Subject: Portable carpet extractor for contract cleaners

We supply cleaning firms that work in hotels and offices. Their crews need a portable carpet extractor: a machine that feeds cleaning solution to a hand wand and sucks the dirty water back. We expect to sell 3,000 a year. It should leave your factory at no more than 750 US dollars.

It should take at least 55 litres of clean solution, poured in from a bucket, and collect 50 litres of dirty water before the suction shuts itself off. The water is cold or hand-warm, with detergent. Crews must be able to empty it into a floor drain without lifting it.

Our wands need at least 2 litres a minute, 12 bar, and 30 kPa of suction with the hose blocked. Their vacuum hose has a 38 mm cuff and their pressure hose a 1/4 inch ISO 7241 B coupling. The wand's 38 mm tube should travel on the machine. Power is one ordinary 120 V, 15 A outlet with a NEMA 5-15 plug. A fault at the mains joints must not set the body alight.

In the van it gets a space 950 mm long, 650 mm wide and 1,200 mm high. Empty, it may weigh 50 kg at most, and it has to go over the van's sill without scraping its body. Full, it must not tip on a 10 degree ramp. One technician with hand tools should be able to reach the pump and the vacuum motor.

You are a plastics moulder with a small metal shop. Tooling for the whole machine must stay under 300,000 dollars, and final assembly has two people with hand tools.

The designer's answer:

**What the machine has to carry**

1. **Loads.** I allow 560 N for a working fill of clean water (57 L), 500 N for dirty water and 412 N for a 42 kg machine. With both tanks full that is about 1,470 N. Tipped back, two rear wheels take it all: about 740 N each. The dirty-water tank also has to stand the motor's full suction, which I take as 34 kPa.

2. **Power.** The vacuum motor takes 1,200 W and the pump 190 W: 1,390 / 120 = 11.6 A. The US electrical code allows a portable appliance 12 A (80%) on a 15 A circuit, and a 1,400 W motor would bring the machine to 13.3 A. That leaves too little for a heater, and the customer asks for none.

**Where 100 litres of water go**

3. **Tanks stacked over a base.** Side by side, each tank's centre would lie about 140 mm off the middle. One 57 kg fill on a 42 kg machine then shifts the centre of mass by 57 × 140 / 99 = 81 mm, towards one wheel and later towards the other. That is poor on a ramp. Stacked tanks keep the water central. The clean tank goes below, so the pump is flooded: its axis is about 135 mm under the tank's outlet.

4. **Four hollow HDPE bodies, rotationally moulded.** These are the base, the solution tank, the recovery tank and the control housing. Injection moulding would need large steel tools and a welded joint round each tank, which the tooling limit and 3,000 a year don't support. Rotational moulding makes each body in one piece. In return it wants one even wall, rounded edges, and threads added afterwards as brass inserts.

5. **A thicker wall only where there is suction.** Base, solution tank and housing are 5 mm thick; the recovery tank is 9 mm. I estimate its peak stress at 17 MPa under 34 kPa, against a yield of 22. That doesn't show that it lasts: creep, repeated suction, warmth and detergent weaken HDPE, and the wall must be worked out for them before release. Bending stress goes with 1/t², so 5 mm would give 17 × (9/5)² = 55 MPa. Three ribs under its floor stiffen it and nest in grooves in the tank below.

**Getting at the pump and motor**

6. **The tanks swing forward as one body.** Lift-off tanks would be bulky to carry and need every hose and wire undone. Here two 10 mm shoulder screws form a hinge low at the front. Two stainless lock plates tie the rear, and their 11 × 7.5 mm slots take up moulding scatter. The body opens 132 degrees, until its brow rests on the floor. A self-retracting hose bridges the suction line; it is pulled off its riser by hand with the tanks ajar.

**Air and dirty water**

7. **Suction path.** A 38 mm barb leads into an elbow that turns the stream down into the tank. Air leaves through a ball-float cage and 35 mm bore pipe to a duct under the motor. The narrowest bore is 32 mm, in the barb. The ball rises 71.5 mm to close the pipe.

8. **One duct shell, used twice.** It feeds suction in under the motor and, upside down, cooling air in above it. One mould serves both.

9. **Lid and drain.** A clear lid screws into a separate ring, so no thread has to be moulded in the tank. Suction pulls the lid down on its seal. The drain hose leaves low at the front, and its capped end is stored above the float's seat, so a lost cap doesn't empty the tank.

**Clean water and mains**

10. **Bought pump.** A diaphragm pump rated at 15 bar and 2.4 L/min feeds the front coupling. Its pump-side hose ends have worm clamps, so it comes out without cutting a hose.

11. **The cord's joints in a flame-retardant box.** Polyethylene burns, so the cord ends on a terminal block inside a closed PC V0 enclosure on the base's floor.

**Rolling and loading**

12. **Large wheels behind, casters in front.** The 305 mm rear wheels sit in arches and turn on a 15.875 mm steel axle. The 80 mm swivel casters are rated at 60 kg each. Two 76 mm loading wheels high on the back stand about 17 mm proud of the housing and meet the van's sill first. Two horns at the top are the handles.

**Making**

- Rotational moulding in HDPE, then drilling, and routing of the tank openings: base, both tanks, control housing.
- Injection moulding, with draft and walls of roughly 2 to 4 mm: wheels, hub covers, loading wheels and fill cover in PP; duct shells and lid ring in ABS; lid in SAN. The threads of lid and ring are turned afterwards, which saves unscrewing moulds.
- Tyres: polyurethane foam moulded round the wheel.
- Laser cutting: outlet and switch plates in aluminium, anodised except round their earth screws; lock plates in stainless steel.
- Steel-rule dies: gaskets and the flat ABS duct covers.
- Turning: the axle from stock bar, then zinc. Sawing: PVC pipes.
- Bought: motor, pump, casters, hoses, fittings, switches, breaker, cord, wiring box, clips and fasteners.

**Assembly**

1. Set the inserts in the base; fit gland, axle, wheels, hub covers and casters.
2. Lower in the suction duct, gasket and motor; clamp them with three studs, then add the cooling duct.
3. Fit pump, outlet plate and wiring box, wire the terminals and close the box.
4. Fit the strainer in the solution tank, whose bosses and outlet are already welded on.
5. Fit out the recovery tank with inlet, float, pipes, lid ring and drain hose.
6. Join the tanks, add the control housing with its switch plate, and pin this body to the base.
7. With the body open, crimp the feed hose to the tank outlet and lead the wires up the housing to the switch plate, which is unscrewed for this. With it ajar, push the vacuum hose on its riser.
8. Close, fit the lock plates, lid and fill cover, then test earth, insulation, pressure, suction and float.

**Check against the brief**

- Clean water, 55 L: met; 62 L to the lip of the opening. Its 230 × 62 mm must be tried with a bucket.
- Dirty water, 50 L: missed. There are 53 L below the float's seat, but the ball floats up to it at about 46 L. Crews must empty a little sooner. To cure this, the recovery tank and control housing must become 30 mm taller, with the float raised along: 30 mm × 0.26 m² adds 8 L, which gives 46 + 8 − 2 = 52 L, as about 2 L stays behind at each emptying. That volume, and the taller walls' stress under suction, must be checked before the mould is cut.
- 12 bar and 2 L/min: to be tested at the wand; the pump is rated at 15 bar and 2.4 L/min.
- 30 kPa: to be tested with the 1,200 W motor, and with the tank's strength. A 1,400 W motor should give 34, but draws too much for the outlet.
- Hose fittings: met; the barb is 38.6 mm over its teeth, for a push fit, and the coupling is ISO 7241 B. Wand: one 38 mm spring clip holds its tube; whether it stays put on the road is to be tested.
- 15 A outlet: not shown for current: 11.6 A of the 12 A allowed leaves out power factor and tolerance. The makers' full-load currents must confirm it, or a smaller motor is needed. The plug is NEMA 5-15. Missed for the cord. The cord is only a tail, about 0.3 m long outside the base, so crews need an extension cord. That joint would lie on wet carpet, so the machine needs a full-length cord; its length and stowage have to be worked out.
- Fire at the mains joints: missed. The joints at the switches, breaker, motor and pump lie outside the box, inside the polyethylene bodies. They need closed V0 covers too, and then a fire test.
- Space, 950 × 650 × 1,200 mm: met; 840 long, 582 wide over the hub covers, 1,048 high, or 1,078 with the taller tank. A clipped wand may stand higher; the buyer must give its length.
- Mass, 50 kg: met as modelled, 42 kg. The taller tank, full-length cord, V0 covers, stay, solution drain and stiffer base may together add 50 − 42 = 8 kg at most; to be weighed.
- Ramp, 10 degrees: I estimate tipping at about 19; to be tested.
- Van sill: to be tested. The loading wheels stand only about 0.5 mm beyond a wand in its clip, less than moulding scatter, so the clip must sit deeper.
- Draining without lifting: met for dirty water if the machine's front is wheeled up to the drain, since the hose is under 0.6 m long and ends above the floor. Leftover clean water has to be sprayed out through the wand. About 2 L stays behind in each tank. The solution tank still needs a drain of its own at its lowest point, and the recovery tank's floor must be reshaped so that its hollow ribs empty into the drain too.
- Service by one person: missed. Hand tools reach the pump and the motor, but there is no stay, and past about 60 degrees the tanks overbalance the base and must be lowered by hand. A stay must lock them against falling either way, first ajar, while a hand pulls the vacuum hose off its riser, and then open short of that angle; both positions have to be worked out with water left in the tanks.
- 750 dollars and the tooling limit: not costed. Rotational moulding, the shared duct shell and bought working parts serve them. Priced parts, tool quotes and moulding times for 3,000 a year are needed before release.
- Assembly by two with hand tools: to be tried; spin-welding needs a machine, so it must be done beforehand.

**Weak spots still open**

- Casters and motor studs hang on inserts in a 5 mm wall. I estimate 190 N on a caster insert against about 1,100 N to pull it out; to be tested.
- The machine should not be stored with both tanks full, because the base would creep over the casters. To cure this, the base needs stiffening there, and its creep worked out.

**Tanks that can fall, joints that can burn**

The model that follows has none of the changes asked for above. All of them hold up its release, even the taller tank, whose mould can't be stretched later.

design.py (build123d, millimetres) builds the pieces and their assembly, and ends with product, the parts list, where each made piece names the folder of its shop programs. Its other words: bodies: what moves as one, the first standing still; joins: how the copies of a body hold; joints: a tree, each at 0 in the pose drawn; holds_by: the pair that keeps a setting, or hand, or load; loose: taken away before the rest moves; stops: copies that meet at the end of a range; rolls: how it runs on the floor; cables: drawn only; order: each copy with the way it comes from, and how far; show: about six seconds of the product at work; comes_out: pulls right out; along: threaded on before the wire is fixed; slings: cloth or cord fast to two bodies; carries: the load of its use; yearly: how many are made in a year; spec: the ratings, loads, sizes and flows of such a product. Part 1 of 2:

FILE: design.py
"""Portable carpet extractor: base, solution tank and recovery tank, with pump and vacuum motor."""
from functools import cache
from math import cos, radians, sin, tan

from build123d import *


UP, DOWN, FRONT, BACK, RIGHT, LEFT = (0, 0, 1), (0, 0, -1), (0, -1, 0), (0, 1, 0), (1, 0, 0), (-1, 0, 0)
SIDES = (1, -1)
ON_BASE = (Align.CENTER, Align.CENTER, Align.MIN)


def facing(origin, elevation):
    """A plane that looks forward, and up by the elevation."""
    return Plane(origin, RIGHT, (0, -cos(radians(elevation)), sin(radians(elevation))))


# The three bodies. Both seams rise toward the back.
WALL, VACUUM_WALL = 5, 9  # the second is the recovery tank's, for 34 kPa of suction
RAKE, TANK_H = 5, 237
RIM = facing((0, 0, 300), 90 - RAKE)
SEAM = RIM.offset(TANK_H)
SIDE = [(267, -20), (279, 450), (271, 830)]  # x, y: the crowned flank
TAIL = [(714, 300), (756, 620), (755, 900)]  # y, z: the back of both tanks
BROW = [(1, 230), (34, 403), (63, 553), (106, 737), (145, 810), (201, 866), (286, 903), (447, 940), (700, 984)]
CROWN = {-300: (34, -14), 0: (0, 0), 300: (34, -14)}  # x: how far the brow falls back and down
SHOULDER = {  # x: y, z of the bevel between brow and flank
    170: [(-10, 220), (26, 400), (58, 550), (101, 729), (139, 798), (195, 858), (280, 900), (450, 947), (720, 1004)],
    230: [(56, 220), (86, 400), (112, 550), (155, 735), (188, 802), (235, 848), (305, 877), (450, 906), (720, 955)],
    290: [(149, 220), (171, 400), (186, 550), (229, 742), (253, 800), (288, 828), (340, 843), (450, 862), (720, 918)]}
CREASE_R, CORNER_R, NOTCH_R, EDGE_R = 20, 26, 16, 8
BLEND_R = 13  # the recovery tank's edges are rounder, for its thick wall
KEELS = Plane(SEAM.origin, LEFT, -SEAM.z_dir)  # ribs that stiffen the recovery tank's floor and nest in the solution tank
KEEL_RUNS, KEEL_SIZE = [(-145, 260, 690), (0, 235, 575), (145, 260, 690)], (110, 30)  # x, from, to; width, height
NOTCH_X, NOTCH_Y, SHAFT_X = 127, 700, 50  # room for the control housing, and for the hose before it

# Base
BASE_Z, FLOOR_Z, BASE_BACK, BASE_LEAN = 64, 135, 762, 2.5
BASE_PLAN = [(0, 0), (188, 13), (236, 62), (276, 119), (279, 440), (274, 714), (203, 714)]
TUB = [(236, 116), (236, 490), (188, 490), (188, 668)]
AXLE_Y, WHEEL_R, WHEEL_W, ARCH_R, ARCH_X = 688, 152.5, 46, 162, 222
PANEL_Y, PANEL_Z, TROUGH_Z = 46, 179, 240
HINGE = RIM.location * Pos(0, 44, -20)
PIVOT = HINGE.position
ROLL_X, ROLL_R, CHEEK_X, CHEEK_W, KNUCKLE_R = 171, 31, 173, 22, 19
CASTER_X, CASTER_Y, CASTER_H = 163, 142, 108
CASTER_BAY, CASTER_BAY_RS = [(240, -73), (240, 40), (205, 150), (165, 73)], [72, 150, 18, 20]  # its tails hand the load on to the flanks
MOTOR_Y, RISER_Y, SUMP_Z = 478, 612, 115

# Recovery tank
DECK_Z, WELL_Z = 874, 862
ALCOVE = facing((0, 238, 738), 16.5)  # back wall of the bucket recess
OVAL_Y, OVAL_DEPTH = -86, 6
CHANNEL_X = (200, 247)  # its outer lip is three walls wide
CHANNEL = [(233, 520), (166, 672), (218, 833), (466, 878)]
HORN_X, HORN_Y, HORN_TURN, ROOT_R = 246, 726, 34, 6
HORN = [(3, 850, 0, 28, 27), (3, 880, 0, 28, 27), (2, 920, 0, 25, 25), (4, 962, 8, 23, 23),  # reach, z, lean, half axes
        (17, 997, 32, 22, 25), (38, 1020, 50, 21, 27), (65, 1037, 60, 18, 25)]
INLET, CUFF_ROOM = facing((-230, 372, 890), -RAKE), 26.5
SHAFT_Y = 610

# Solution tank
BIB = facing((0, 95, 546), 10)  # floor of the U-shaped recess
BIB_R, SCOOP_X = 900, 254
BAY_H = 55  # room for the motors

# Control housing
HOUSING_X, HEAD_Y = 118, 636
DESK = Plane((0, 742, 888), LEFT, (0, sin(radians(36)), cos(radians(36))))  # the switch panel's slope; its y runs up it
GROOVE_Y, WELL_X, WELL_Y, WELL_ZS = 797, 84, 718, (500, 680)


# Running gear
AXLE_D, AXLE_HOLE, CLIP_GROOVE = 15.875, 16, (12, 1.35)  # 5/8 in bar, groove for a DIN 6799 ring
AXLE_WASHER, END_PLAY = 3, 1.5  # each wheel's play outlasts the base's scatter
WHEEL_X = ARCH_X + AXLE_WASHER + (WHEEL_W + END_PLAY) / 2
CLIP_X = 2 * WHEEL_X - ARCH_X
AXLE_END = CLIP_X + 4.5
RIM_R, CAP_R, CAP_Z, HOOK_START = 108, 91, 21.5, 23
RIM_SEAT = [(RIM_R, WHEEL_W / 2), (RIM_R + 0.4, 2), (RIM_R + 4, 1.5), (RIM_R + 4, -1.5), (RIM_R + 0.4, -2), (RIM_R, -WHEEL_W / 2)]
CASTER_R, CASTER_TRAIL = 40, 28
CASTER_PLATE, CASTER_PITCH, CASTER_T = (100, 85, 6), (80, 60), 2.5  # the EN 12532 top plate
PIN_D, PIN_L, PIN_HEAD, PIN_THREAD = 10, 25, (16, 7), (8, 13)  # ISO 7379
LOADER_Y, LOADER_Z, LOADER_R = 802, 800, 38  # they stand proud of the housing and the wand clip

DUCT_RS, DUCT_REACH, DUCT_H, DUCT_WALL, DUCT_COVER, DUCT_FLANGE, DUCT_LIP = (60, 30), RISER_Y - MOTOR_Y, 35, 2.5, 2, 5, 1.5
DUCT_PORT, DUCT_RIB, RISER_TOP = 50, (27.5, -35, 90), 365  # rib: x, from, to
INTAKE_R, FAN_R, FIELD_R, MOTOR_H, EAR_Z, STUD_R = 24, 72.5, 49, 190, 120, 100
MOTOR_Z = SUMP_Z + DUCT_H + 4
DUCTS = [Pos(0, MOTOR_Y, SUMP_Z), Plane((0, MOTOR_Y, MOTOR_Z + MOTOR_H + DUCT_H), BACK, DOWN).location]  # suction under the motor, cooling air over it
EXHAUST = Vector(-165, MOTOR_Y - 48, MOTOR_Z + 98)
PIPE_D, PIPE_BORE, PIPE_Z, PIPE_YS, ELBOW_L, SOCKET = 42.2, 35, 825, (550, 666), 46, 21
FLOAT_R, FLOAT_Z, FLOAT_LIFT = 23, -95, 71.5
LID_Y, LID_HOLE, LID_THREAD, RING_R, RING_SCREW_R = 445, 166, (156, 3), 106, 99
PLATE_T, OUTLET_T = 2, 3
RING_T, RING_ZS = 4, (-24, -19, -3.5)  # foot, end and start of the thread
LID_R, LID_NECK = 92, (76, -7.5, -21)  # radius of the relief, start and end of the thread
RUBBER_T, RUBBER_SET, FOAM_T, FOAM_SET = 2, 1.7, 3, 2  # gaskets, free and squeezed

# Water
PUMP = Vector(0, 285, FLOOR_Z)
PORT_X, EARTH_X, BARB_D, BARB_BORE, HOSE_D, HOSE_BORE = -66, 25, 10, 6.5, 16, 9.5
MOUTH = (230, 62, 16)  # length, width and corner of the fill opening
MOUTH_Y, COVER_X, COVER_T, SKIRT_H, TRAY_H = 168, 141, 3, 36, 40
COVER_PLAN, SKIRT = [(COVER_X, 80), (COVER_X, 132), (116, 202)], facing((0, 111.5, 0), 15)
DRAIN_D, DRAIN_BORE, WAND_D, CUFF_D = 45, 38, 38, 56
DRAIN_X = sum(CHANNEL_X) / 2
DRAIN_PATH = [(133, 552.4), (133, 657.7), (197.2, 856.7), (424, 897.9)]

# Mains: a stock flame-retardant box keeps the terminals from the polyethylene
BOX_PLAN, BOX_H, BOX_WALL, BOX_COVER = (68, 100, 6), 47, 2.5, 3
ENTRY_D, ENTRY_Y, ENTRY_Z, BLOCK_FOOT = 20, 25, 18, 3
CORD_D, CORD_BEND = 11, 40


def mirrored(points):
    return points + [(-x, y) for x, y in reversed(points)]


def on(point, normal):
    return Plane(point, z_dir=normal).location


def grid(place, pitch, count=(2, 2)):
    return [place * spot for spot in GridLocations(*pitch, *count).local_locations]


def round_about(place, radius, count, start=0):
    return [place * spot for spot in PolarLocations(radius, count, start).local_locations]


def in_channel(leg, z):
    """The place on a leg of the drain channel's floor at height z; its z points out of the channel."""
    (y0, z0), (y1, z1) = CHANNEL[leg:leg + 2]
    return Plane((DRAIN_X, y0 + (y1 - y0) * (z - z0) / (z1 - z0), z), RIGHT, (0, z0 - z1, y1 - y0)).location


# Places
HUBS = [Plane((0, AXLE_Y, WHEEL_R), (0, side, 0), (side, 0, 0)).location for side in SIDES]
PINS = [on(PIVOT + (side * ROLL_X, 0, 0), (side, 0, 0)) for side in SIDES]
LOADERS = [on((side * HOUSING_X, LOADER_Y, LOADER_Z), (side, 0, 0)) for side in SIDES]
CASTERS = [Plane((side * CASTER_X, CASTER_Y, CASTER_H), RIGHT, DOWN).location for side in SIDES]
CASTER_BOLTS = [spot for caster in CASTERS for spot in grid(caster, CASTER_PITCH)]
STUDS = round_about(Pos(0, MOTOR_Y, FLOOR_Z), STUD_R, 3, 30)
PUMP_FOOT, PUMP_HOLES = Pos(60, 0), grid(Pos(), (60, 96))
PUMP_BOLTS = [Pos(PUMP) * PUMP_FOOT * hole for hole in PUMP_HOLES]
BOX = Pos(140, 604, FLOOR_Z)
BOX_POSTS, TERMINAL_HOLES, TERMINALS = grid(Pos(), (56, 88)), grid(Pos(), (44, 0), (2, 1)), BOX * Pos(Z=BOX_WALL)
ENTRIES = [on((-BOX_PLAN[0] / 2, ENTRY_Y, ENTRY_Z), LEFT), on((0, -BOX_PLAN[1] / 2, ENTRY_Z), FRONT)]  # for the cord, and for the wires
TUB_CLAMPS = [Pos(192, y, FLOOR_Z) for y in (400, 200)]
TANK_CLAMPS = [RIM.location * Pos(-110, y, z) * Rot(X=180) for y, z in ((175, 0), (500, BAY_H))]
TERMINAL_SCREWS = [BOX * hole for hole in TERMINAL_HOLES]
PANEL = facing((0, PANEL_Y, PANEL_Z), 0).location
PANEL_HOLES = grid(Pos(), (130, 80), (3, 2))
LOCKS = [Plane((side * 80, BASE_BACK, 371), LEFT, BACK).location for side in SIDES]
LOCK_PITCH = (24, 66)
LOCK_LOW, LOCK_HIGH = ([spot for lock in LOCKS for spot in grid(lock * Pos(0, way * LOCK_PITCH[1] / 2), LOCK_PITCH, (2, 1))] for way in (-1, 1))
GLAND, PLUG_CLIP = on((0, BASE_BACK, 333), BACK), Plane((-120, 800, 170), LEFT, BACK).location
PLUG_D = 34
PLUG = Pos(PLUG_CLIP.position + (0, PLUG_D / 2 + 4.5, -13))
GROMMETS = [on((0, TUB[3][1] + 3.5, GLAND.position.Z), FRONT), on((0, NOTCH_Y, 400), FRONT)]
OUTLET = RIM.location * Pos(85, MOUTH_Y) * Rot(X=180)
TIES = [SEAM.location * Pos(side * 171, 150) * Rot(X=180) for side in SIDES]
TETHER = (SEAM.location * Pos(70, MOUTH_Y), SEAM.location * Pos(125, 150))
WELLS = [on((side * WELL_X, WELL_Y, z), BACK) for z in WELL_ZS for side in SIDES]
ANCHORS = [well * Pos(Z=NOTCH_Y - WELL_Y) for well in WELLS]
TANK_SCREWS = [spot * Pos(Z=WALL) for spot in TIES + ANCHORS]
RING = Pos(0, LID_Y, WELL_Z)
RING_HOLES = round_about(Pos(), RING_SCREW_R, 6)
BULKHEAD = on((0, SHAFT_Y, PIPE_Z), BACK)
SPIGOT = in_channel(0, 584)
DRAIN_CLIP, WAND_CLIP, WAND_HOLES = in_channel(2, 855), Plane((0, GROOVE_Y, 765), LEFT, BACK).location, grid(Pos(), (0, 18), (1, 2))
DESK_OUTLINE, DESK_RADII = mirrored([(108, -8), (108, -96), (39, -96), (39, -59)]), [5, 5, 3, 20, 20, 3, 5, 5]
DESK_HOLES = [Pos(x, -y) for x, y in mirrored([(100, 16), (100, 88), (47, 88)]) + [(0, 50)]]
SWITCHES, BREAKER, DESK_EARTH = [Pos(side * 72, -52) for side in SIDES], Pos(25, -32), Pos(-25, -32)
DESK_TOP = DESK.location * Pos(Z=FOAM_SET + PLATE_T)

# Threads in the thin walls are knurled brass inserts, set hot after moulding instead of moulded in
# Under water, and under the loading wheels, each stands in a blind boss that is spin-welded into the wall
M4_SEAT, M6_SEAT, M8_SEAT = 7, 10, 12
M4_DEPTH, M6_DEPTH, M8_DEPTH = 10, 12.5, 14
BASE_M6 = STUDS + PUMP_BOLTS + LOCK_LOW + TUB_CLAMPS
SOLUTION_M6, RECOVERY_M6 = ANCHORS[:2] + TANK_CLAMPS, ANCHORS[2:] + TIES
BASE_M4 = [PANEL * hole for hole in PANEL_HOLES] + TERMINAL_SCREWS + [PLUG_CLIP]
RECOVERY_M4 = [RING * hole for hole in RING_HOLES] + [DRAIN_CLIP]
HOUSING_M4 = [DESK * hole for hole in DESK_HOLES] + [WAND_CLIP * hole for hole in WAND_HOLES]

# Drilled after moulding: places, diameter, depth
GROMMET_HOLES, TIE_HOLE = (32, 20), 8  # the first passes the gland's nut and its box spanner
THROUGH = FLOOR_Z - BASE_Z + 2
VENTS = grid(Pos(-120, 600, FLOOR_Z), (24, 24), (3, 3)) + [Pos(0, RISER_Y + DUCT_RS[1] + 1.5, FLOOR_Z)]  # they also drain the tub and the duct's seat
BASE_HOLES = [
    (CASTER_BOLTS, M8_SEAT, 8), (BASE_M6, M6_SEAT, 8), (BASE_M4, M4_SEAT, 8), ([hub * Pos(Z=ARCH_X) for hub in HUBS], AXLE_HOLE, 8), ([pin * Pos(Z=CHEEK_X + CHEEK_W - ROLL_X) for pin in PINS], PIN_D + 0.3, CHEEK_W + 2),
    ([PANEL * Pos(PORT_X, 0)], 40, 74), ([PANEL * Pos(EARTH_X, 0)], 20, 74), ([GLAND], 20.5, 8), ([GROMMETS[0] * Pos(Z=1)], GROMMET_HOLES[0], 9),
    ([Pos(EXHAUST.X, EXHAUST.Y, FLOOR_Z)], 51, THROUGH), ([Pos(DUCT_REACH, MOTOR_Y, FLOOR_Z)], 43, THROUGH), (VENTS, 11, THROUGH)]
SOLUTION_HOLES = [(PINS, 2 * M8_SEAT, 8), (SOLUTION_M6, 2 * M6_SEAT, 8), ([OUTLET], 20, 8), ([tie * Rot(X=180) for tie in TIES], TIE_HOLE, 8), ([TETHER[1]], 4, 8)]
RECOVERY_HOLES = [(RECOVERY_M6, 2 * M6_SEAT, 13), (RECOVERY_M4, M4_SEAT, 13), ([INLET.location], 42.5, 12), ([BULKHEAD], 52, 13), ([SPIGOT * Pos(Z=8)], DRAIN_BORE, 21)]
HOUSING_HOLES = [(WELLS, 18.5, WALL + 1), (WELLS, TIE_HOLE, WELL_Y - NOTCH_Y + 2), (LOCK_HIGH, M6_SEAT, 8), (LOADERS, 2 * M8_SEAT, 8), (GROMMETS[1:], GROMMET_HOLES[1], 8),
                 (HOUSING_M4, M4_SEAT, 8), ([DESK * spot for spot in SWITCHES], 42, 8), ([DESK * BREAKER], 34, 8), ([DESK * DESK_EARTH], 14, 8)]


def creases(shape, where=lambda p: True):
    """The sharp edges whose middle passes the test."""
    faces = {}
    for face in shape.faces():
        for edge in face.edges():
            faces.setdefault(edge, []).append(face)
    return ShapeList(e for e, f in faces.items()
                     if len(f) == 2 and where(e @ 0.5) and f[0].normal_at(e @ 0.5).get_angle(f[1].normal_at(e @ 0.5)) > 10)


def above(plane, point):
    return plane.to_local_coords(point).Z


def outline(plane, points, radii=0):
    with BuildSketch(plane) as sketch:
        with BuildLine():
            FilletPolyline(*points, radius=radii, close=True) if radii else Polyline(*points, close=True)
        make_face()
    return sketch.sketch.face()


def across(points, x0, x1, radii=0, edge=0):
    """A side view (y, z) drawn out from x0 to x1, its rims rounded by edge."""
    with BuildPart() as part:
        extrude(outline(Plane.YZ.offset(x0), points, radii), x1 - x0, dir=RIGHT)
        if edge:
            fillet(part.faces().filter_by(Plane.YZ).edges(), edge)
    return part.part


def turned(points, radii=0):
    """A half section (r, z) turned about z."""
    with BuildPart() as part:
        revolve(outline(Plane.XZ, points, radii), Axis.Z)
    return part.part


def pocket(plane, floor, mouth, depth, radius, crown=0):
    """A flared recess. Floor and mouth: width, from, to, corner radius. The floor may be crowned."""
    with BuildPart() as part:
        for (width, start, end, corner), height in ((floor, 0), (mouth, depth)):
            with BuildSketch(plane.offset(height)), Locations((0, (start + end) / 2)):
                RectangleRounded(width, end - start, corner)
        loft()
        if crown:
            add(plane * Solid.make_cylinder(crown, 1000, Plane((0, -500, 15 - crown), RIGHT, BACK)), mode=Mode.SUBTRACT)
        split(bisect_by=Plane.YZ)
        fillet(creases(part, lambda p: p.X > 1 and above(plane, p) < depth / 2), radius)
        mirror(about=Plane.YZ)
    return part.part


def pear(grow=0):
    """The plan of a duct: a large round end at the origin, and a small one along y."""
    big, small = (r + grow for r in DUCT_RS)
    lean = (big - small) / DUCT_REACH
    with BuildSketch() as sketch:
        Circle(big)
        with Locations((0, DUCT_REACH)):
            Circle(small)
        Polygon(*mirrored([(r * (1 - lean ** 2) ** 0.5, y + r * lean) for r, y in ((big, 0), (small, DUCT_REACH))]), align=None)
    return sketch.sketch.face()


def inset(solid, wall):
    return solid.solid().offset_3d(None, -wall)


def rib(x, curve, corners):
    with BuildSketch(Plane.YZ.offset(x)) as sketch:
        with BuildLine():
            Spline(*curve)
            Polyline(curve[-1], *corners, curve[0])
        make_face()
    return sketch.sketch.face()


@cache
def hull():
    """The skin that both tanks share."""
    with BuildPart() as part:
        loft([rib(x, [(y + back, z + down) for y, z in BROW], [(900, 1000), (900, 200)]) for x, (back, down) in CROWN.items()])
        with BuildSketch():
            with BuildLine():
                flank = ThreePointArc(*SIDE)
                Polyline(flank @ 0, (0, SIDE[0][1]))
                Polyline(flank @ 1, (0, SIDE[2][1]))
                mirror(about=Plane.YZ)
            make_face()
        extrude(amount=1100, mode=Mode.INTERSECT)
        for side in SIDES:
            loft([rib(side * x, curve, [(720, 1100), (-100, 1100), (-100, 220)]) for x, curve in SHOULDER.items()], mode=Mode.SUBTRACT)
        with BuildSketch(Plane.YZ):
            with BuildLine():
                ThreePointArc(*TAIL)
                Polyline(TAIL[2], (TAIL[2][0], 1100), (950, 1100), (950, 150), (TAIL[0][0], 150), TAIL[0])
            make_face()
        extrude(amount=300, both=True, mode=Mode.SUBTRACT)
    return part.part


def notch(front):
    steps = mirrored([(SHAFT_X, front), (SHAFT_X, NOTCH_Y), (NOTCH_X, NOTCH_Y), (NOTCH_X, 900)])
    return Solid.extrude(outline(Plane.XY, steps, NOTCH_R), (0, 0, 1100))


def keels(part, plane, runs, width, height, play=0, mode=Mode.ADD):
    """Ribs, or their grooves, on the side that the plane looks to."""
    with BuildPart(mode=Mode.PRIVATE) as ribs:
        with BuildSketch(plane):
            for x, start, end in runs:
                with Locations((x, (start + end) / 2)):
                    SlotOverall(end - start + 2 * play, width + 2 * play, rotation=90)
        extrude(amount=height + play / 2, taper=40)
        fillet(creases(ribs, lambda p: above(plane, p) > 1), BLEND_R)
    add(ribs.part, mode=mode)
    fillet(creases(part, lambda p: abs(above(plane, p)) < 0.1), 8)


def round_uprights(part, low, high):
    """Rounds the creases and back corners of a tank."""
    upright = creases(part, lambda p: above(low, p) > 1 and above(high, p) < -1).filter_by(lambda e: e.length > 200)
    fillet(upright.filter_by(lambda e: (e @ 0.5).Y < 400), CREASE_R)
    for radius, beyond in ((CORNER_R, 200), (NOTCH_R, 100)):
        fillet(creases(part, lambda p: above(low, p) > 1 and above(high, p) < -1 and p.Y > 720 and abs(p.X) > beyond), radius)


def horn():
    with BuildPart() as part:
        for reach, z, lean, thick, wide in HORN:
            with BuildSketch(Location((reach, 0, z), (0, lean, 0))):
                Ellipse(thick, wide)
        loft()
        fillet(part.faces().filter_by(GeomType.PLANE).sort_by(Axis.Z)[-1].edges(), BLEND_R)
    return part.part


@cache
def recovery_body():
    off_seam = lambda p: above(SEAM, p) > 1
    with BuildPart() as part:
        add(hull())
        split(bisect_by=SEAM)
        add([across([(425, 970), (572, DECK_Z), (900, DECK_Z), (900, 1200), (425, 1200)], -300, 300, [0, 30, 0, 0, 0]), notch(SHAFT_Y)], mode=Mode.SUBTRACT)
        round_uprights(part, SEAM, Plane.XY.offset(DECK_Z - 10))
        fillet(creases(part, off_seam), BLEND_R)
        add(pocket(Plane.XY.offset(WELL_Z), (256, 322, 574, 70), (324, 180, 604, 105), 96, 6), mode=Mode.SUBTRACT)  # lid well
        fillet(creases(part, off_seam).sort_by(Axis.Y)[0], BLEND_R)
        add(pocket(ALCOVE, (242, -300, 0, 30), (334, -400, 93, 60), 135, 8), mode=Mode.SUBTRACT)  # bucket recess
        fillet(creases(part, off_seam), 16)
        add(across([*CHANNEL, (448, 975), (40, 975), (40, 480)], *CHANNEL_X, [24, 40, 130, 24, 24, 24, 24], 18), mode=Mode.SUBTRACT)
        fillet(creases(part, off_seam), 14)
        fillet(creases(part), 12)
        keels(part, KEELS, KEEL_RUNS, *KEEL_SIZE)
        for depth, size in ((-1, (92, 46)), (OVAL_DEPTH, (72, 30))):  # oval for the label
            with BuildSketch(ALCOVE.offset(-depth)), Locations((0, OVAL_Y)):
                Ellipse(*size)
        loft(mode=Mode.SUBTRACT)
    return part.part

@cache
def recovery_form(wall=0):
    """The body with inlet boss and horns blended in; with a wall, the air inside it."""
    within = lambda solid: inset(solid, wall) if wall else solid
    with BuildPart() as part:
        add(within(recovery_body()))
        add(INLET * Rot(Z=-90) * within(turned([(0, 0), (38, 0), (38, -55), (18, -105), (0, -105)], [0, 12, 120, 14, 0])))
        with Locations(Location((HORN_X, HORN_Y, 0), (0, 0, 180 + HORN_TURN)), Location((-HORN_X, HORN_Y, 0), (0, 0, -HORN_TURN))):
            add(within(horn()))
        fillet(creases(part, lambda p: p.Y > INLET.origin.Y - 10), ROOT_R + wall)
        add(INLET * Rot(Z=90) * turned([(0, -wall), (CUFF_ROOM + wall, -wall), (CUFF_ROOM + wall, 250), (0, 250)], [0, wall, 0, 0] if wall else 0), mode=Mode.SUBTRACT)
    return part.part

@cache
def solution_form():
    between = lambda p: above(RIM, p) > 1 and above(SEAM, p) < -1
    with BuildPart() as part:
        add(hull())
        split(bisect_by=RIM)
        split(bisect_by=SEAM, keep=Keep.BOTTOM)
        add(notch(RISER_Y - 32), mode=Mode.SUBTRACT)
        round_uprights(part, RIM, SEAM)
        add(pocket(BIB.offset(-15), (292, -176, 200, 72), (328, -220, 220, 84), 60, 6, BIB_R), mode=Mode.SUBTRACT)
        fillet(creases(part, between), 12)
        add(SEAM * across([(0, -30), (235, -30), (300, 80), (0, 80)], CHANNEL_X[0], SCOOP_X, [24, 40, 24, 24], 22), mode=Mode.SUBTRACT)  # scoop under the drain hose
        fillet(creases(part, between), 9.5)
        for side in SIDES:  # the chin falls back at both corners to clear the cheeks
            split(bisect_by=Plane(RIM.from_local_coords((side * ROLL_X, 36, 0)), z_dir=RIM.y_dir - Vector(side * 0.7, 0, 0)))
        fillet(creases(part, lambda p: not between(p)), 7)
        add(pocket(Plane(RIM.offset(BAY_H).origin, LEFT, -RIM.z_dir), (360, 250, 552, 40), (400, 230, 558, 50), 66, 10), mode=Mode.SUBTRACT)
        fillet(creases(part).sort_by(Axis.Y)[0], EDGE_R)
        keels(part, KEELS, KEEL_RUNS, *KEEL_SIZE, 4, Mode.SUBTRACT)
        roll = [(-48, -ROLL_R), (ROLL_R + 3, -ROLL_R), (ROLL_R + 3, 58), (-7, 58)]
        add(HINGE * across(roll, -ROLL_X, ROLL_X, [ROLL_R, ROLL_R, 10, 10], 7))
    return part.part


def arch(side):
    """The room round a rear wheel."""
    front = AXLE_Y - ARCH_R
    with BuildPart() as part:
        with BuildSketch(Plane.YZ.offset(side * ARCH_X)):
            with BuildLine():
                FilletPolyline((front - 50, 30), (front, 78), (front, WHEEL_R), radius=28)
                CenterArc((AXLE_Y, WHEEL_R), ARCH_R, 90, 90)
                Polyline((AXLE_Y, WHEEL_R + ARCH_R), (900, WHEEL_R + ARCH_R), (900, 30), (front - 50, 30))
            make_face()
        extrude(amount=side * 100)
        fillet(creases(part, lambda p: abs(p.X) < ARCH_X + 1 and p.Z > 31 and p.Y < 899), 4)
    return part.part


@cache
def base_form():
    rim = lambda y: (y, RIM.origin.Z + y * tan(radians(RAKE)))
    with BuildPart() as part:
        with BuildSketch(Location((0, 0, BASE_Z), (-BASE_LEAN, 0, 0))) as plan:
            with BuildLine():
                a, b, c, d, e, f, g = BASE_PLAN
                ThreePointArc((-b[0], b[1]), a, b)
                for side in SIDES:
                    ThreePointArc(*[(side * x, y) for x, y in (b, c, d)])
                    ThreePointArc(*[(side * x, y) for x, y in (d, e, f)])
                Polyline(*mirrored([f, g, (g[0], 900)]))
            make_face()
            for (x, y), radius in ((b, 50), (d, 24), (f, 26), (g, 8)):
                fillet(plan.vertices().filter_by(lambda v: abs(abs(v.X) - x) + abs(v.Y - y) < 0.1), radius)
        extrude(amount=400, both=True)
        add(across([(-20, BASE_Z), (740, BASE_Z), (800, 120), (800, 262), (BASE_BACK, 312), rim(BASE_BACK), rim(-20)], -300, 300, [0, 60, 60, 40, 20, 15, 0]), mode=Mode.INTERSECT)
        fillet(creases(part), 12)
        add([arch(side) for side in SIDES], mode=Mode.SUBTRACT)
        for side in SIDES:
            fillet(creases(part, lambda p: side * p.X > 0).sort_by(Axis.Z)[0], 7)
        with BuildPart(mode=Mode.SUBTRACT) as tub:
            extrude(outline(Plane.XY.offset(FLOOR_Z), mirrored(TUB), [50, 22, 22, 30, 30, 22, 22, 50]), 260, dir=UP, taper=-1)
            fillet(tub.faces().sort_by(Axis.Z)[0].edges(), 8)
        fillet(creases(part).sort_by(Axis.Y)[0], EDGE_R)
        with BuildPart(mode=Mode.SUBTRACT) as sump:  # seat of the suction duct
            extrude(DUCTS[0] * pear(DUCT_FLANGE + 2.5), 60, dir=UP)
            fillet(sump.faces().sort_by(Axis.Z)[0].edges(), 2)
        with BuildPart(mode=Mode.SUBTRACT) as bay:  # room for the casters to swivel
            extrude(outline(Plane((0, CASTER_Y, CASTER_H)), mirrored(CASTER_BAY), CASTER_BAY_RS + CASTER_BAY_RS[::-1]), 60, dir=DOWN, taper=-3)
            fillet(bay.faces().sort_by(Axis.Z)[-1].edges(), 6)
        fillet(creases(part).sort_by(SortBy.LENGTH, reverse=True), 7)
        add(across([(-60, TROUGH_Z), (84, TROUGH_Z), (92, 360), (-60, 360)], -CHEEK_X, CHEEK_X, [10, 14, 10, 10], 4), mode=Mode.SUBTRACT)
        fillet(creases(part).sort_by(Axis.Y)[0], 7)
        add(pocket(facing((0, PANEL_Y, PANEL_Z), 0), (292, -58, 100, 12), (322, -74, 100, 16), 60, 5), mode=Mode.SUBTRACT)
        fillet(creases(part).sort_by(Axis.Z)[0], 6)
        keels(part, Plane.XY.offset(BASE_Z), [(side * 70, 240, 560) for side in SIDES], 60, 8, mode=Mode.SUBTRACT)
    return part.part


@cache
def housing_form():
    # Its head overhangs the deck
    desk_end = DESK.from_local_coords((0, -106, 0))
    with BuildPart() as part:
        add(across([(NOTCH_Y, 369), (BASE_BACK, 374), (BASE_BACK, 440), (desk_end.Y, desk_end.Z), (DESK.origin.Y, DESK.origin.Z), (HEAD_Y, 903),
                    (HEAD_Y, DECK_Z + 2), (NOTCH_Y, DECK_Z + 2)], -HOUSING_X, HOUSING_X, [10, 10, 60, 12, 20, 10, 10, 6], 8))
        add(pocket(Plane((0, GROOVE_Y, 0), LEFT, BACK), (44, 670, 950, 16), (70, 640, 950, 28), 45, 10), mode=Mode.SUBTRACT)  # groove for the wand
        fillet(creases(part).sort_by(Axis.Z)[-1], 6)
        with Locations(*WELLS):
            add(turned([(0, 0), (13, 0), (20, 100), (0, 100)], [0, 4, 0, 0]), mode=Mode.SUBTRACT)
    return part.part


def base_trims(grow=0):
    """Pockets for the hinge pins, the knuckles that the tank swings round, and the bevel under each flank."""
    # Each knuckle is relieved underneath for the tank's chin
    swing = [(60, 31), (-KNUCKLE_R, 15), (-KNUCKLE_R, -9), (-6, -20), (-40, -54), (-70, -54), (-70, 60), (60, 60)]
    with BuildPart() as knuckle:
        with BuildSketch(Plane.YZ.offset(CHEEK_X - 12)):
            with Locations((PIVOT.Y, PIVOT.Z)):
                add(outline(Plane.XY, swing, [0, 18, 18, 2, 0, 0, 0, 0]))
            if grow:
                offset(amount=grow)
        extrude(amount=70)
    seat = Pos(PIVOT) * across([(-60, -22 - grow), (22 + grow, -22 - grow), (22 + grow, 60), (-60, 60)], CHEEK_X + CHEEK_W - grow, 300, 17 + grow, 3 + grow)
    along = Vector(2, 405, 36)
    with BuildPart() as bevel:
        with BuildSketch(Plane((277, 130, 76), along, along.cross(Vector(sin(radians(28)), 0, cos(radians(28))))).offset(-grow)), Locations((190, 0)):
            Rectangle(440, 160)
        extrude(amount=25)
    return [tool for trim in (knuckle.part, seat, bevel.part) for tool in (trim, trim.mirror(Plane.YZ))]


def hollow(form, holes, core=None, trims=None, opening=None):
    """A rotational moulding: one even wall inside its form, drilled and routed."""
    with BuildPart() as part:
        add(form)
        if trims:
            add(trims(), mode=Mode.SUBTRACT)
        with BuildPart(mode=Mode.SUBTRACT):
            add(core or inset(form, WALL))
            if trims:
                add(trims(WALL), mode=Mode.SUBTRACT)
        drills = [place * Pos(Z=-depth) * Solid.make_cylinder(d / 2, depth + 0.5) for places, d, depth in holes for place in places]
        add(drills + ([opening] if opening else []), mode=Mode.SUBTRACT, clean=False)
    return part.part


def make_base():
    return hollow(base_form(), BASE_HOLES, trims=base_trims)


def make_solution_tank():
    with BuildPart() as mouth:
        with BuildSketch(SEAM), Locations((0, MOUTH_Y)):
            RectangleRounded(*MOUTH)
        extrude(amount=WALL + 2, both=True)
    return hollow(solution_form(), SOLUTION_HOLES, opening=mouth.part)


def make_recovery_tank():
    """Its own frame is the seam's."""
    opening = RING * Rot(X=RAKE) * Pos(Z=-20) * Solid.make_cylinder(LID_HOLE / 2, 29)
    return Part([SEAM.location.inverse() * hollow(recovery_form(), RECOVERY_HOLES, recovery_form(VACUUM_WALL), opening=opening).solid()])


def make_control_housing():
    return hollow(housing_form(), HOUSING_HOLES)


def make_duct_shell():
    """A flat chamber with a port for the motor and a socket for a pipe; its cover lies in a rebate."""
    r = PIPE_D / 2
    with BuildPart() as part:
        extrude(pear(DUCT_FLANGE), DUCT_COVER + DUCT_WALL, dir=UP)
        for wall, mode in ((0, Mode.ADD), (DUCT_WALL, Mode.SUBTRACT)):
            with BuildPart(mode=mode) as skin:
                extrude(pear(-wall), DUCT_H - wall, dir=UP, taper=1.5)
                fillet(skin.faces().sort_by(Axis.Z)[-1].edges(), 4.5 - wall)
        extrude(pear(DUCT_FLANGE - DUCT_LIP), DUCT_COVER, dir=UP, mode=Mode.SUBTRACT)
        x, start, end = DUCT_RIB
        with BuildSketch(Plane.XY.offset(DUCT_H - DUCT_WALL)), Locations([(side * x, (start + end) / 2) for side in SIDES]):  # ribs prop the cover against the suction
            Rectangle(2, end - start)
        extrude(amount=DUCT_WALL + DUCT_COVER - DUCT_H, taper=0.6)
        with Locations((0, DUCT_REACH, DUCT_H)):
            add(turned([(r + 0.05, 0), (r + 2.8, 0), (r + 2.5, SOCKET), (r + 0.25, SOCKET)]))
            Cylinder(PIPE_BORE / 2, 8, mode=Mode.SUBTRACT)
        with Locations((0, 0, DUCT_H)):
            Cylinder(DUCT_PORT / 2, 8, mode=Mode.SUBTRACT)
    return part.part


COVER_GROW = DUCT_FLANGE - DUCT_LIP - 0.3


def make_duct_cover():
    return plate(pear(COVER_GROW), DUCT_COVER)


def cover_front(wall=0):
    """All behind the fill cover's crowned skirt and its finger arch."""
    radius = BIB_R + 4.5
    with BuildPart() as part:
        add(SKIRT * Solid.make_cylinder(radius - wall, 400, Plane((0, -200, -radius), RIGHT, BACK)))
        add(SKIRT * Solid.make_cone(99 - 1.4 * wall, 83 - 0.4 * wall, 16 - wall, Plane((0, -94, -10))))
    return part.part


def cover_tray(wall=0):
    length, width, corner = MOUTH
    sizes = lambda less: (length - 2 * less, MOUTH_Y - width / 2 + less, MOUTH_Y + width / 2 - less, corner - less)
    return pocket(Plane.XY.offset(wall - TRAY_H), sizes(4 + wall), sizes(0.8 + wall), TRAY_H + 2 + wall, 6 - wall)


def make_fill_cover():
    with BuildPart() as part:
        extrude(outline(Plane.XY, mirrored(COVER_PLAN), 6), COVER_T, dir=UP)
        with BuildPart():
            extrude(outline(Plane.XZ.offset(-80), mirrored([(COVER_X - 1, -SKIRT_H), (COVER_X, 0)])), 60, dir=BACK)
            add(cover_front(COVER_T), mode=Mode.SUBTRACT)
            add(SKIRT * Solid.make_cylinder(90, 40, Plane((0, -116, -20))), mode=Mode.SUBTRACT)
        add(cover_front(), mode=Mode.INTERSECT)
        add(cover_tray())
        add(cover_tray(COVER_T), mode=Mode.SUBTRACT)
        fillet(part.faces().sort_by(Axis.Z)[-1].edges(), 1.5)
        with Locations((SEAM.to_local_coords(TETHER[0].position).X, MOUTH_Y, -TRAY_H)):
            Cylinder(2, 8, mode=Mode.SUBTRACT)  # for the tether
    return part.part


def make_lid_ring():
    """Its thread is cut after moulding."""
    r, (foot, end, start) = LID_THREAD[0] / 2, RING_ZS
    with BuildPart() as part:
        add(turned([(r, start), (r + 0.2, start), (r + 0.4, RING_T - 1), (r + 1.4, RING_T), (RING_R - 1.5, RING_T), (RING_R, RING_T - 1.5),
                    (RING_R, 0), (r + 3.1, 0), (r + 2.85, foot), (r - 1.3, foot), (r - 1.35, end), (r, end)]))
        with Locations(*RING_HOLES):
            Cylinder(2.4, 10, mode=Mode.SUBTRACT)
    return part.part


def make_lid():
    """A cup with a grip bar across its floor. Its thread is cut after moulding."""
    r, (relief, start, end) = LID_THREAD[0] / 2, LID_NECK
    with BuildPart() as part:
        add(turned([(0, -55), (63.5, -55), (73.3, end), (73.6, 2), (75.1, 3.5), (LID_R - 1.5, 3.5), (LID_R - 0.05, 2), (LID_R, 0),
                    (relief, 0), (relief, start), (r, start), (r, end), (relief, end - 1), (66, -58), (0, -58)]))
        with BuildPart():
            with BuildSketch(Plane.XY.offset(-56)):
                Rectangle(150, 3)
            extrude(amount=30, taper=0.8)
            add(turned([(0, -56), (64.7, -56), (73, -26), (0, -26)]), mode=Mode.INTERSECT)
    return part.part


def make_wheel():
    half = WHEEL_W / 2
    with BuildPart() as part:
        add(turned([(8.1, 0), (8.35, half), (12, half), (12.4, 2), (88, 2), (88.4, CAP_Z), (100, CAP_Z), (101.5, half), *RIM_SEAT,
                    (104.8, -half), (104.3, 18.5), (91.8, 18.5), (91.5, -2), (12.4, -2), (12, -half), (8.35, -half)]))
        with BuildSketch(Plane.XY.offset(1)), PolarLocations(50.5, 10, HOOK_START + 18):  # spokes
            Rectangle(80, 2.6)
        extrude(amount=17, taper=0.8)
        with PolarLocations(85.6, 5, HOOK_START):  # slots for the cover's hooks
            Box(3.4, 20, 4.2, mode=Mode.SUBTRACT)
    return part.part


def make_tyre():
    return turned([*RIM_SEAT, (WHEEL_R, -WHEEL_W / 2), (WHEEL_R, WHEEL_W / 2)], [0] * 6 + [21.5] * 2)


def tapered(levels):
    """A block through levels of (z, inner x, outer x, width)."""
    with BuildPart() as part:
        for z, inner, outer, width in levels:
            with BuildSketch(Plane.XY.offset(z)), Locations(((inner + outer) / 2, 0)):
                Rectangle(outer - inner, width)
        loft(ruled=True)
    return part.part


CATCH_Z = -CAP_Z - 2.4


def hook_windows():
    return [spot * tapered([(CATCH_Z, 79, 84, 20), (14, 76, 84.7, 24)]) for spot in round_about(Pos(), 0, 5, HOOK_START)]


def dome(wall, lift=0):
    rim = lambda z: (CAP_R - wall - 0.04 * z, z)
    with BuildPart() as part:
        with BuildSketch(Plane.XZ):
            with BuildLine():
                cap = RadiusArc((0, 17 + lift - wall), rim(3 + lift - wall * 0.7), 303)
                Polyline(cap @ 1, rim(-wall), (0, -wall), cap @ 0)
            make_face()
        revolve(axis=Axis.Z)
    return part.part


def hub_form(wall=0):
    """A dome with a raised shield that runs out at its rim."""
    with BuildPart() as part:
        with BuildSketch():
            add(outline(Plane.XY, [(44, 54), (-48, -24), (0, -116), (116, -116), (116, -20)], 18))
            offset(amount=6 - 1.1 * wall)
        extrude(amount=21, taper=25)
        add(dome(wall, 3.5), mode=Mode.INTERSECT)
        add(dome(wall))
    return part.part


def make_hub_cover():
    with BuildPart() as part:
        add(hub_form())
        add(hub_form(2.5), mode=Mode.SUBTRACT)
        with BuildPart():
            with PolarLocations(0, 5, HOOK_START):  # snap hooks
                add(tapered([(CATCH_Z - 5, 84.8, 85.9, 18), (CATCH_Z - 0.8, 83.2, 86, 18.1), (CATCH_Z, 83.2, 86.02, 18.12), (12, 83.2, 86.9, 19)]))
            add(hub_form() + Pos(Z=-40) * Solid.make_cylinder(CAP_R - 1, 41), mode=Mode.INTERSECT)
        add(hook_windows(), mode=Mode.SUBTRACT)
    return part.part


def make_loading_wheel():
    half = [(5.15, 0), (5.3, 12), (8, 12), (8.3, 1.5), (LOADER_R - 3.3, 1.5), (LOADER_R - 3, 11), (LOADER_R - 1.2, 11), (LOADER_R - 0.2, 10), (LOADER_R, 0)]
    return turned(half + [(r, -z) for r, z in reversed(half[1:-1])])


def make_axle():
    r, (groove, width) = AXLE_D / 2, CLIP_GROOVE
    half = [(r, CLIP_X), (groove / 2, CLIP_X), (groove / 2, CLIP_X + width), (r, CLIP_X + width), (r, AXLE_END - 1), (r - 1, AXLE_END), (0, AXLE_END)]
    return turned(half + [(x, -z) for x, z in reversed(half)])


def ring(outside, bore, thickness, holes=()):
    with BuildPart() as part:
        with BuildSketch():
            Circle(outside / 2)
            Circle(bore / 2, mode=Mode.SUBTRACT)
            if holes:
                with Locations(*holes):
                    Circle(2.2, mode=Mode.SUBTRACT)
        extrude(amount=thickness)
    return part.part


def make_suction_pipe():
    return ring(PIPE_D, PIPE_BORE, PIPE_YS[1] - PIPE_YS[0] - 2 * (ELBOW_L - SOCKET))


def make_riser_pipe():
    return ring(PIPE_D, PIPE_BORE, RISER_TOP - SUMP_Z - DUCT_H)


def make_cooling_pipe():
    return ring(PIPE_D, PIPE_BORE, MOTOR_Z + MOTOR_H - BASE_Z)


def make_lid_seal():
    """Narrow and soft, so that a hand can squeeze it."""
    return ring(LID_THREAD[0] + 18, LID_THREAD[0] + 6, FOAM_T)


def make_inlet_gasket():
    return ring(50, 42.4, RUBBER_T)


def make_ring_gasket():
    return ring(2 * RING_R, LID_HOLE, FOAM_T, RING_HOLES)


def make_motor_gasket():
    return ring(110, 2 * INTAKE_R + 1, 2 * FOAM_T)


def plate(shape, thickness, holes=()):
    """The shape is a face, or length, width and corner radius."""
    with BuildPart() as part:
        with BuildSketch():
            RectangleRounded(*shape) if isinstance(shape, tuple) else add(shape)
            for places, hole in holes:
                with Locations(*places):
                    Rectangle(*hole, mode=Mode.SUBTRACT) if isinstance(hole, tuple) else Circle(hole / 2, mode=Mode.SUBTRACT)
        extrude(amount=thickness)
    return part.part


def make_switch_plate():
    return plate(outline(Plane.XY, DESK_OUTLINE, DESK_RADII), PLATE_T, [(DESK_HOLES, 4.8), (SWITCHES, (22.2, 30.2)), ([BREAKER], 10.2), ([DESK_EARTH], 4.5)])


def make_panel_gasket():
    return plate(outline(Plane.XY, DESK_OUTLINE, DESK_RADII), FOAM_T, [(DESK_HOLES, 4.4), (SWITCHES, 42), ([BREAKER], 34), ([DESK_EARTH], 14)])


def make_outlet_plate():
    return plate((274, 96, 4), OUTLET_T, [(PANEL_HOLES, 4.8), ([Pos(PORT_X, 0)], 14.2), ([Pos(EARTH_X, 0)], 4.5)])


def make_lock_plate():
    """Its slots take up the scatter of three mouldings."""
    with BuildPart() as part:
        with BuildSketch():
            RectangleRounded(44, 92, 5)
            with GridLocations(*LOCK_PITCH, 2, 2):
                SlotOverall(11, 7.5, rotation=90, mode=Mode.SUBTRACT)
        extrude(amount=PLATE_T)
    return part.part


def screw(d, length, head, high):
    """A pan head screw with a cross recess."""
    with BuildPart() as part:
        add(turned([(0, -length), (d / 2 - 0.5, -length), (d / 2, 0.5 - length), (d / 2, 0), (head / 2, 0), (head / 2, high / 2), (head / 3, high), (0, high)]))
        with Locations((0, 0, high)), PolarLocations(0, 2, angular_range=180):
            Box(head / 2, head / 9, high, mode=Mode.SUBTRACT)
    return part.part


def socket_screw(body, top, key):
    with BuildPart() as part:
        add(turned(body))
        with BuildSketch(Plane.XY.offset(top)):
            RegularPolygon(key / 2, 6, major_radius=False)
        extrude(amount=-0.7 * key, mode=Mode.SUBTRACT)
    return part.part

def make_tank_screw():
    """A hexagon key reaches it, by feel, through the fill opening."""
    return socket_screw([(0, -16), (2.4, -16), (3, -15.4), (3, 0), (5, 0), (5, 5.4), (4.4, 6), (0, 6)], 6, 5)


def nut(d, flats, high):
    with BuildPart() as part:
        with BuildSketch():
            RegularPolygon(flats / 2, 6, major_radius=False)
            Circle(d / 2, mode=Mode.SUBTRACT)
        extrude(amount=high)
    return part.part


def make_pivot_pin():
    """A shoulder screw; z = 0 is the shoulder that seats on the insert."""
    (head, high), (thread, length) = PIN_HEAD, PIN_THREAD
    return socket_screw([(0, -length), (thread / 2, -length), (thread / 2, 0), (PIN_D / 2, 0), (PIN_D / 2, PIN_L), (head / 2, PIN_L),
                         (head / 2, PIN_L + high - 0.8), (head / 2 - 0.8, PIN_L + high), (0, PIN_L + high)], PIN_L + high, 5)

def cup(bore, outside, depth, floor):
    return turned([(bore / 2, 0), (outside / 2, 0), (outside / 2, -depth - floor), (0, -depth - floor), (0, -depth), (bore / 2, -depth)])


def make_insert(d, seat, depth):
    """Drawn at its seat's size; the knurl stands 0.25 proud of it."""
    return cup(d, seat, depth, 1.5)


def make_boss(seat, depth):
    return cup(seat, 2 * seat, depth + 2.5, 3)


def make_retaining_ring():
    with BuildPart() as part:
        add(ring(23, CLIP_GROOVE[0], 1.3))
        with Locations((10, 0)):
            Box(20, 10, 4, mode=Mode.SUBTRACT)
    return part.part


def make_caster_plate():
    with BuildPart() as part:
        add(plate(CASTER_PLATE, CASTER_T, [(grid(Pos(), CASTER_PITCH), 9)]))
        Cylinder(22, 7, align=ON_BASE)
    return part.part


def make_caster_fork():
    axle = (CASTER_TRAIL, CASTER_H - CASTER_R)
    with BuildPart() as part:
        add(turned([(0, 7), (23, 7), (25, 10), (25, 16), (0, 16)]))
        for x in (14, -16.5):
            add(across([(-17, 15), (18, 15), (axle[0] + 12, axle[1] + 9), (axle[0] - 8, axle[1] + 9)], x, x + 2.5, [0, 0, 8, 8]))
        with Locations(on((0, *axle), RIGHT)):
            Cylinder(4, 38)
    return part.part


def make_caster_wheel():
    half = [(4.1, 13.5), (9, 13.5), (9, 8), (25, 8), (26, 12), (CASTER_R, 12)]
    return turned(half + [(r, -z) for r, z in reversed(half)], [0] * 5 + [10, 10] + [0] * 5)


def make_vacuum_motor():
    neck = [(-0.1, 0), (-0.1, DUCT_WALL + 0.2), (0.4, DUCT_WALL + 0.5), (-0.8, 9), (-3, 9), (-3, -8)]  # inlet for cooling air, with a bead
    with BuildPart() as part:
        add(turned([(0, -10), (INTAKE_R, -10), (INTAKE_R, 0), (FAN_R, 0), (FAN_R, EAR_Z), (FIELD_R, EAR_Z), (FIELD_R, MOTOR_H), *[(DUCT_PORT / 2 + r, MOTOR_H + z) for r, z in neck], (0, MOTOR_H - 8)],
                   [0, 0, 0, 3, 5, 0, 4] + [0] * 7))
        with BuildSketch(Plane.XY.offset(EAR_Z)):
            with PolarLocations(STUD_R - 22, 3, 30):
                SlotCenterToCenter(44, 20)
            with PolarLocations(STUD_R, 3, 30):
                Circle(3.5, mode=Mode.SUBTRACT)
        extrude(amount=-7)
        with Locations((0, 0, 160)):
            Box(20, 124, 16)  # brush holders
        horn = on((-10, EXHAUST.Y - MOTOR_Y, EXHAUST.Z - MOTOR_Z - 1), LEFT)
        add(horn * Solid.make_cylinder(22, 105))
        add([horn * Solid.make_cylinder(19, 106), turned([(0, -11), (22, -11), (22, 6), (FAN_R - 5, 6), (FAN_R - 5, EAR_Z - 8), (0, EAR_Z - 8)])], mode=Mode.SUBTRACT)
    return part.part


def make_pump():
    with BuildPart() as part:
        with Locations(PUMP_FOOT):
            add(plate((80, 112, 6), 3, [(PUMP_HOLES, 7)]))
            Box(70, 40, 14, align=ON_BASE)
        axis = PANEL_Z - FLOOR_Z
        add(on((0, 0, axis), RIGHT) * turned([(0, -88), (41, -88), (41, 0), (38, 0), (38, 140), (0, 140)], [0, 6, 0, 0, 6, 0]))
        with Locations(on((PORT_X, 0, axis), BACK)):
            Cylinder(10, 86)
            Cylinder(BARB_D / 2, 126)
            Cylinder(BARB_BORE / 2, 126, mode=Mode.SUBTRACT)
    return part.part


def make_coupling():
    """Plug to ISO 7241 B, 1/4 in, on an M14 x 1.5 bulkhead with a hose tail."""
    with BuildPart() as part:
        add(turned([(BARB_BORE / 2, -32), (BARB_D / 2, -32), (BARB_D / 2, -13), (7, -13), (7, 0), (14, 0), (14, 1.5), (9, 1.5), (9, 15), (7.1, 16), (7.1, 19),
                    (5.8, 20), (5.8, 23), (7.1, 24), (7.1, 26), (6, 27), (6, 34), (5.4, 35), (BARB_BORE / 2, 35)]))
        add(Pos(Z=1.5) * nut(16, 21, 8))
    return part.part


def make_inlet_barb():
    """For a 38 (1 1/2 in) hose cuff; the thread is 1 1/4 NPSM, straight so that it clamps the wall."""
    teeth = [point for z in range(12, 52, 10) for point in ((18, z), (19.3, z + 1), (19.3, z + 3))]
    with BuildPart() as part:
        add(turned([(16, -26), (PIPE_D / 2, -26), (PIPE_D / 2, 0), (25, 0), (25, 2), (18, 2), *teeth, (18, 52), (16, 52)]))
        add(Pos(Z=2) * nut(34, 43, 7))
    return part.part


def hose(points, radii, outside, bore):
    with BuildPart() as part:
        with BuildLine() as line:
            FilletPolyline(*points, radius=radii)
        with BuildSketch(Plane(points[0], z_dir=Vector(points[1]) - points[0])):
            Circle(outside / 2)
            Circle(bore / 2, mode=Mode.SUBTRACT)
        sweep(path=line.wire())
    return part.part


def make_elbow():
    """Its sockets open toward +y and -z."""
    with BuildPart() as part:
        add(hose([(0, ELBOW_L - SOCKET, 0), (0, 0, 0), (0, 0, SOCKET - ELBOW_L)], 23, PIPE_D + 1, PIPE_BORE))
        for way in (BACK, DOWN):
            add(on((0, 0, 0), way) * turned([(20, ELBOW_L - SOCKET - 2), (25, ELBOW_L - SOCKET - 2), (25, ELBOW_L), (PIPE_D / 2, ELBOW_L), (PIPE_D / 2, ELBOW_L - SOCKET), (20, ELBOW_L - SOCKET)]))
    return part.part


def make_float_cage():
    floor = FLOAT_Z - FLOAT_R
    with BuildPart() as part:
        add(turned([(17, SOCKET), (PIPE_D / 2, SOCKET), (PIPE_D / 2, 0), (26, 0), (26, floor - 2), (0, floor - 2), (0, floor), (24, floor), (24, -8), (17, -8)]))
        with Locations((0, 0, floor / 2 - 4)), PolarLocations(25, 10):  # its mesh
            Box(8, 9, 96, mode=Mode.SUBTRACT)
    return part.part


def make_strainer():
    with BuildPart() as part:
        add(turned([(4, -8), (6.85, -8), (6.85, 0), (27, 0), (27, 8), (25, 8), (25, 46), (0, 46), (0, 45), (24, 45), (24, 3), (4, 3)], [0] * 6 + [22, 0, 0, 21, 0, 0]))
        with Locations((0, 0, 16)), PolarLocations(24, 16):  # its mesh
            Box(6, 4, 14, mode=Mode.SUBTRACT)
    return part.part


def make_tank_outlet():
    return turned([(BARB_BORE / 2, 26), (BARB_D / 2, 26), (BARB_D / 2, 4), (14, 4), (14, 0), (10, 0), (10, -9), (6.85, -9), (6.85, 0), (BARB_BORE / 2, 0)])


def make_drain_spigot():
    return turned([(16, -11), (DRAIN_BORE / 2, -11), (DRAIN_BORE / 2, 24), (19.7, 24.5), (17.5, 29), (16, 29)])


DRAIN = [SPIGOT * Pos(Z=12)] + [Pos(DRAIN_X, *point) for point in DRAIN_PATH]
DRAIN_END = on(DRAIN[-1].position, DRAIN[-1].position - DRAIN[-2].position)
EXHAUST_END = on((-95, EXHAUST.Y, EXHAUST.Z - 1), LEFT)
FEED_END = on(PUMP + (PORT_X, 44, PANEL_Z - FLOOR_Z), BACK)


def make_drain_hose():
    with BuildPart() as part:
        add(hose([spot.position for spot in DRAIN], [30, 150, 157], DRAIN_D, DRAIN_BORE))
        add(DRAIN_END * turned([(20, -62), (22.6, -62), (23.3, -60), (23.3, -22), (22.7, -21), (22.7, 0), (21, 0), (21, 13), (17, 13), (17, -2), (20, -2)]))  # cuff with its threaded end
    return part.part


def make_drain_cap():
    return turned([(21, 0), (23.3, 0), (23.3, 4), (22.7, 5), (22.7, 9), (23.3, 10), (23.3, 14), (21, 17), (0, 17), (0, 13), (21, 13)])


VACUUM_END = Pos(0, PIPE_YS[1], PIPE_Z - ELBOW_L)
PLEAT_R, PLEAT_PITCH, PLEAT_ZS = 24, 6, (606, 762)


def make_vacuum_hose():
    """A stretch hose, drawn retracted: it pulls out to the riser while the tanks stand ajar. Its cuffs are stretched over elbow and riser."""
    cuff = RISER_TOP - 20
    pleats = [point for z in range(*PLEAT_ZS, PLEAT_PITCH) for point in ((PIPE_D / 2 + 0.4, z), (PLEAT_R, z + PLEAT_PITCH / 2))]  # on the upper straight only
    with BuildPart() as part:
        add(hose([(VACUUM_END * Pos(Z=-4)).position, (0, PIPE_YS[1], 570), (0, RISER_Y, 450), (0, RISER_Y, cuff + 26)], 100, PIPE_D, PIPE_BORE))
        add(Pos(0, PIPE_YS[1]) * turned([(20, PLEAT_ZS[0]), *pleats, (20, PLEAT_ZS[1])]))
        add(VACUUM_END * turned([(24.5, 18), (CUFF_D / 2, 18), (CUFF_D / 2, -6), (20, -16), (20, -1), (24.5, -1)]))
        add(Pos(0, RISER_Y, cuff) * turned([(22.5, 0), (25, 0), (25, 34), (20, 40), (20, 4)]))
    return part.part


def make_exhaust_hose():
    start = EXHAUST_END.position
    return hose([start, (EXHAUST.X, start.Y, start.Z), (EXHAUST.X, start.Y, BASE_Z)], 40, 50, 44)


def make_feed_hose():
    """Its loop lets the tanks swing open."""
    drop = (OUTLET * Pos(Z=100)).position
    with BuildPart() as part:
        add(hose([(OUTLET * Pos(Z=5)).position, drop, (-205, drop.Y, drop.Z), (-205, 390, PANEL_Z), (PORT_X, 390, PANEL_Z), FEED_END.position], 40, HOSE_D, HOSE_BORE))
        add(OUTLET * Pos(Z=7) * ring(HOSE_D + 2, HOSE_D - 2, 16))  # ferrule
    return part.part


PRESSURE_START = on((PORT_X, PANEL_Y + 12, PANEL_Z), BACK)
PRESSURE_L = PUMP.Y - 44 - PRESSURE_START.position.Y


def make_pressure_hose():
    with BuildPart() as part:
        add(ring(HOSE_D, HOSE_BORE, PRESSURE_L))
        add(Pos(Z=1) * ring(HOSE_D + 2, HOSE_D - 2, 16))  # ferrule
    return part.part


def make_hose_clamp(d):
    with BuildPart() as part:
        add(ring(d + 1.4, d, 9))
        with Locations((d / 2 + 3.7, 0)):
            Box(7, 12, 9, align=ON_BASE)
    return part.part
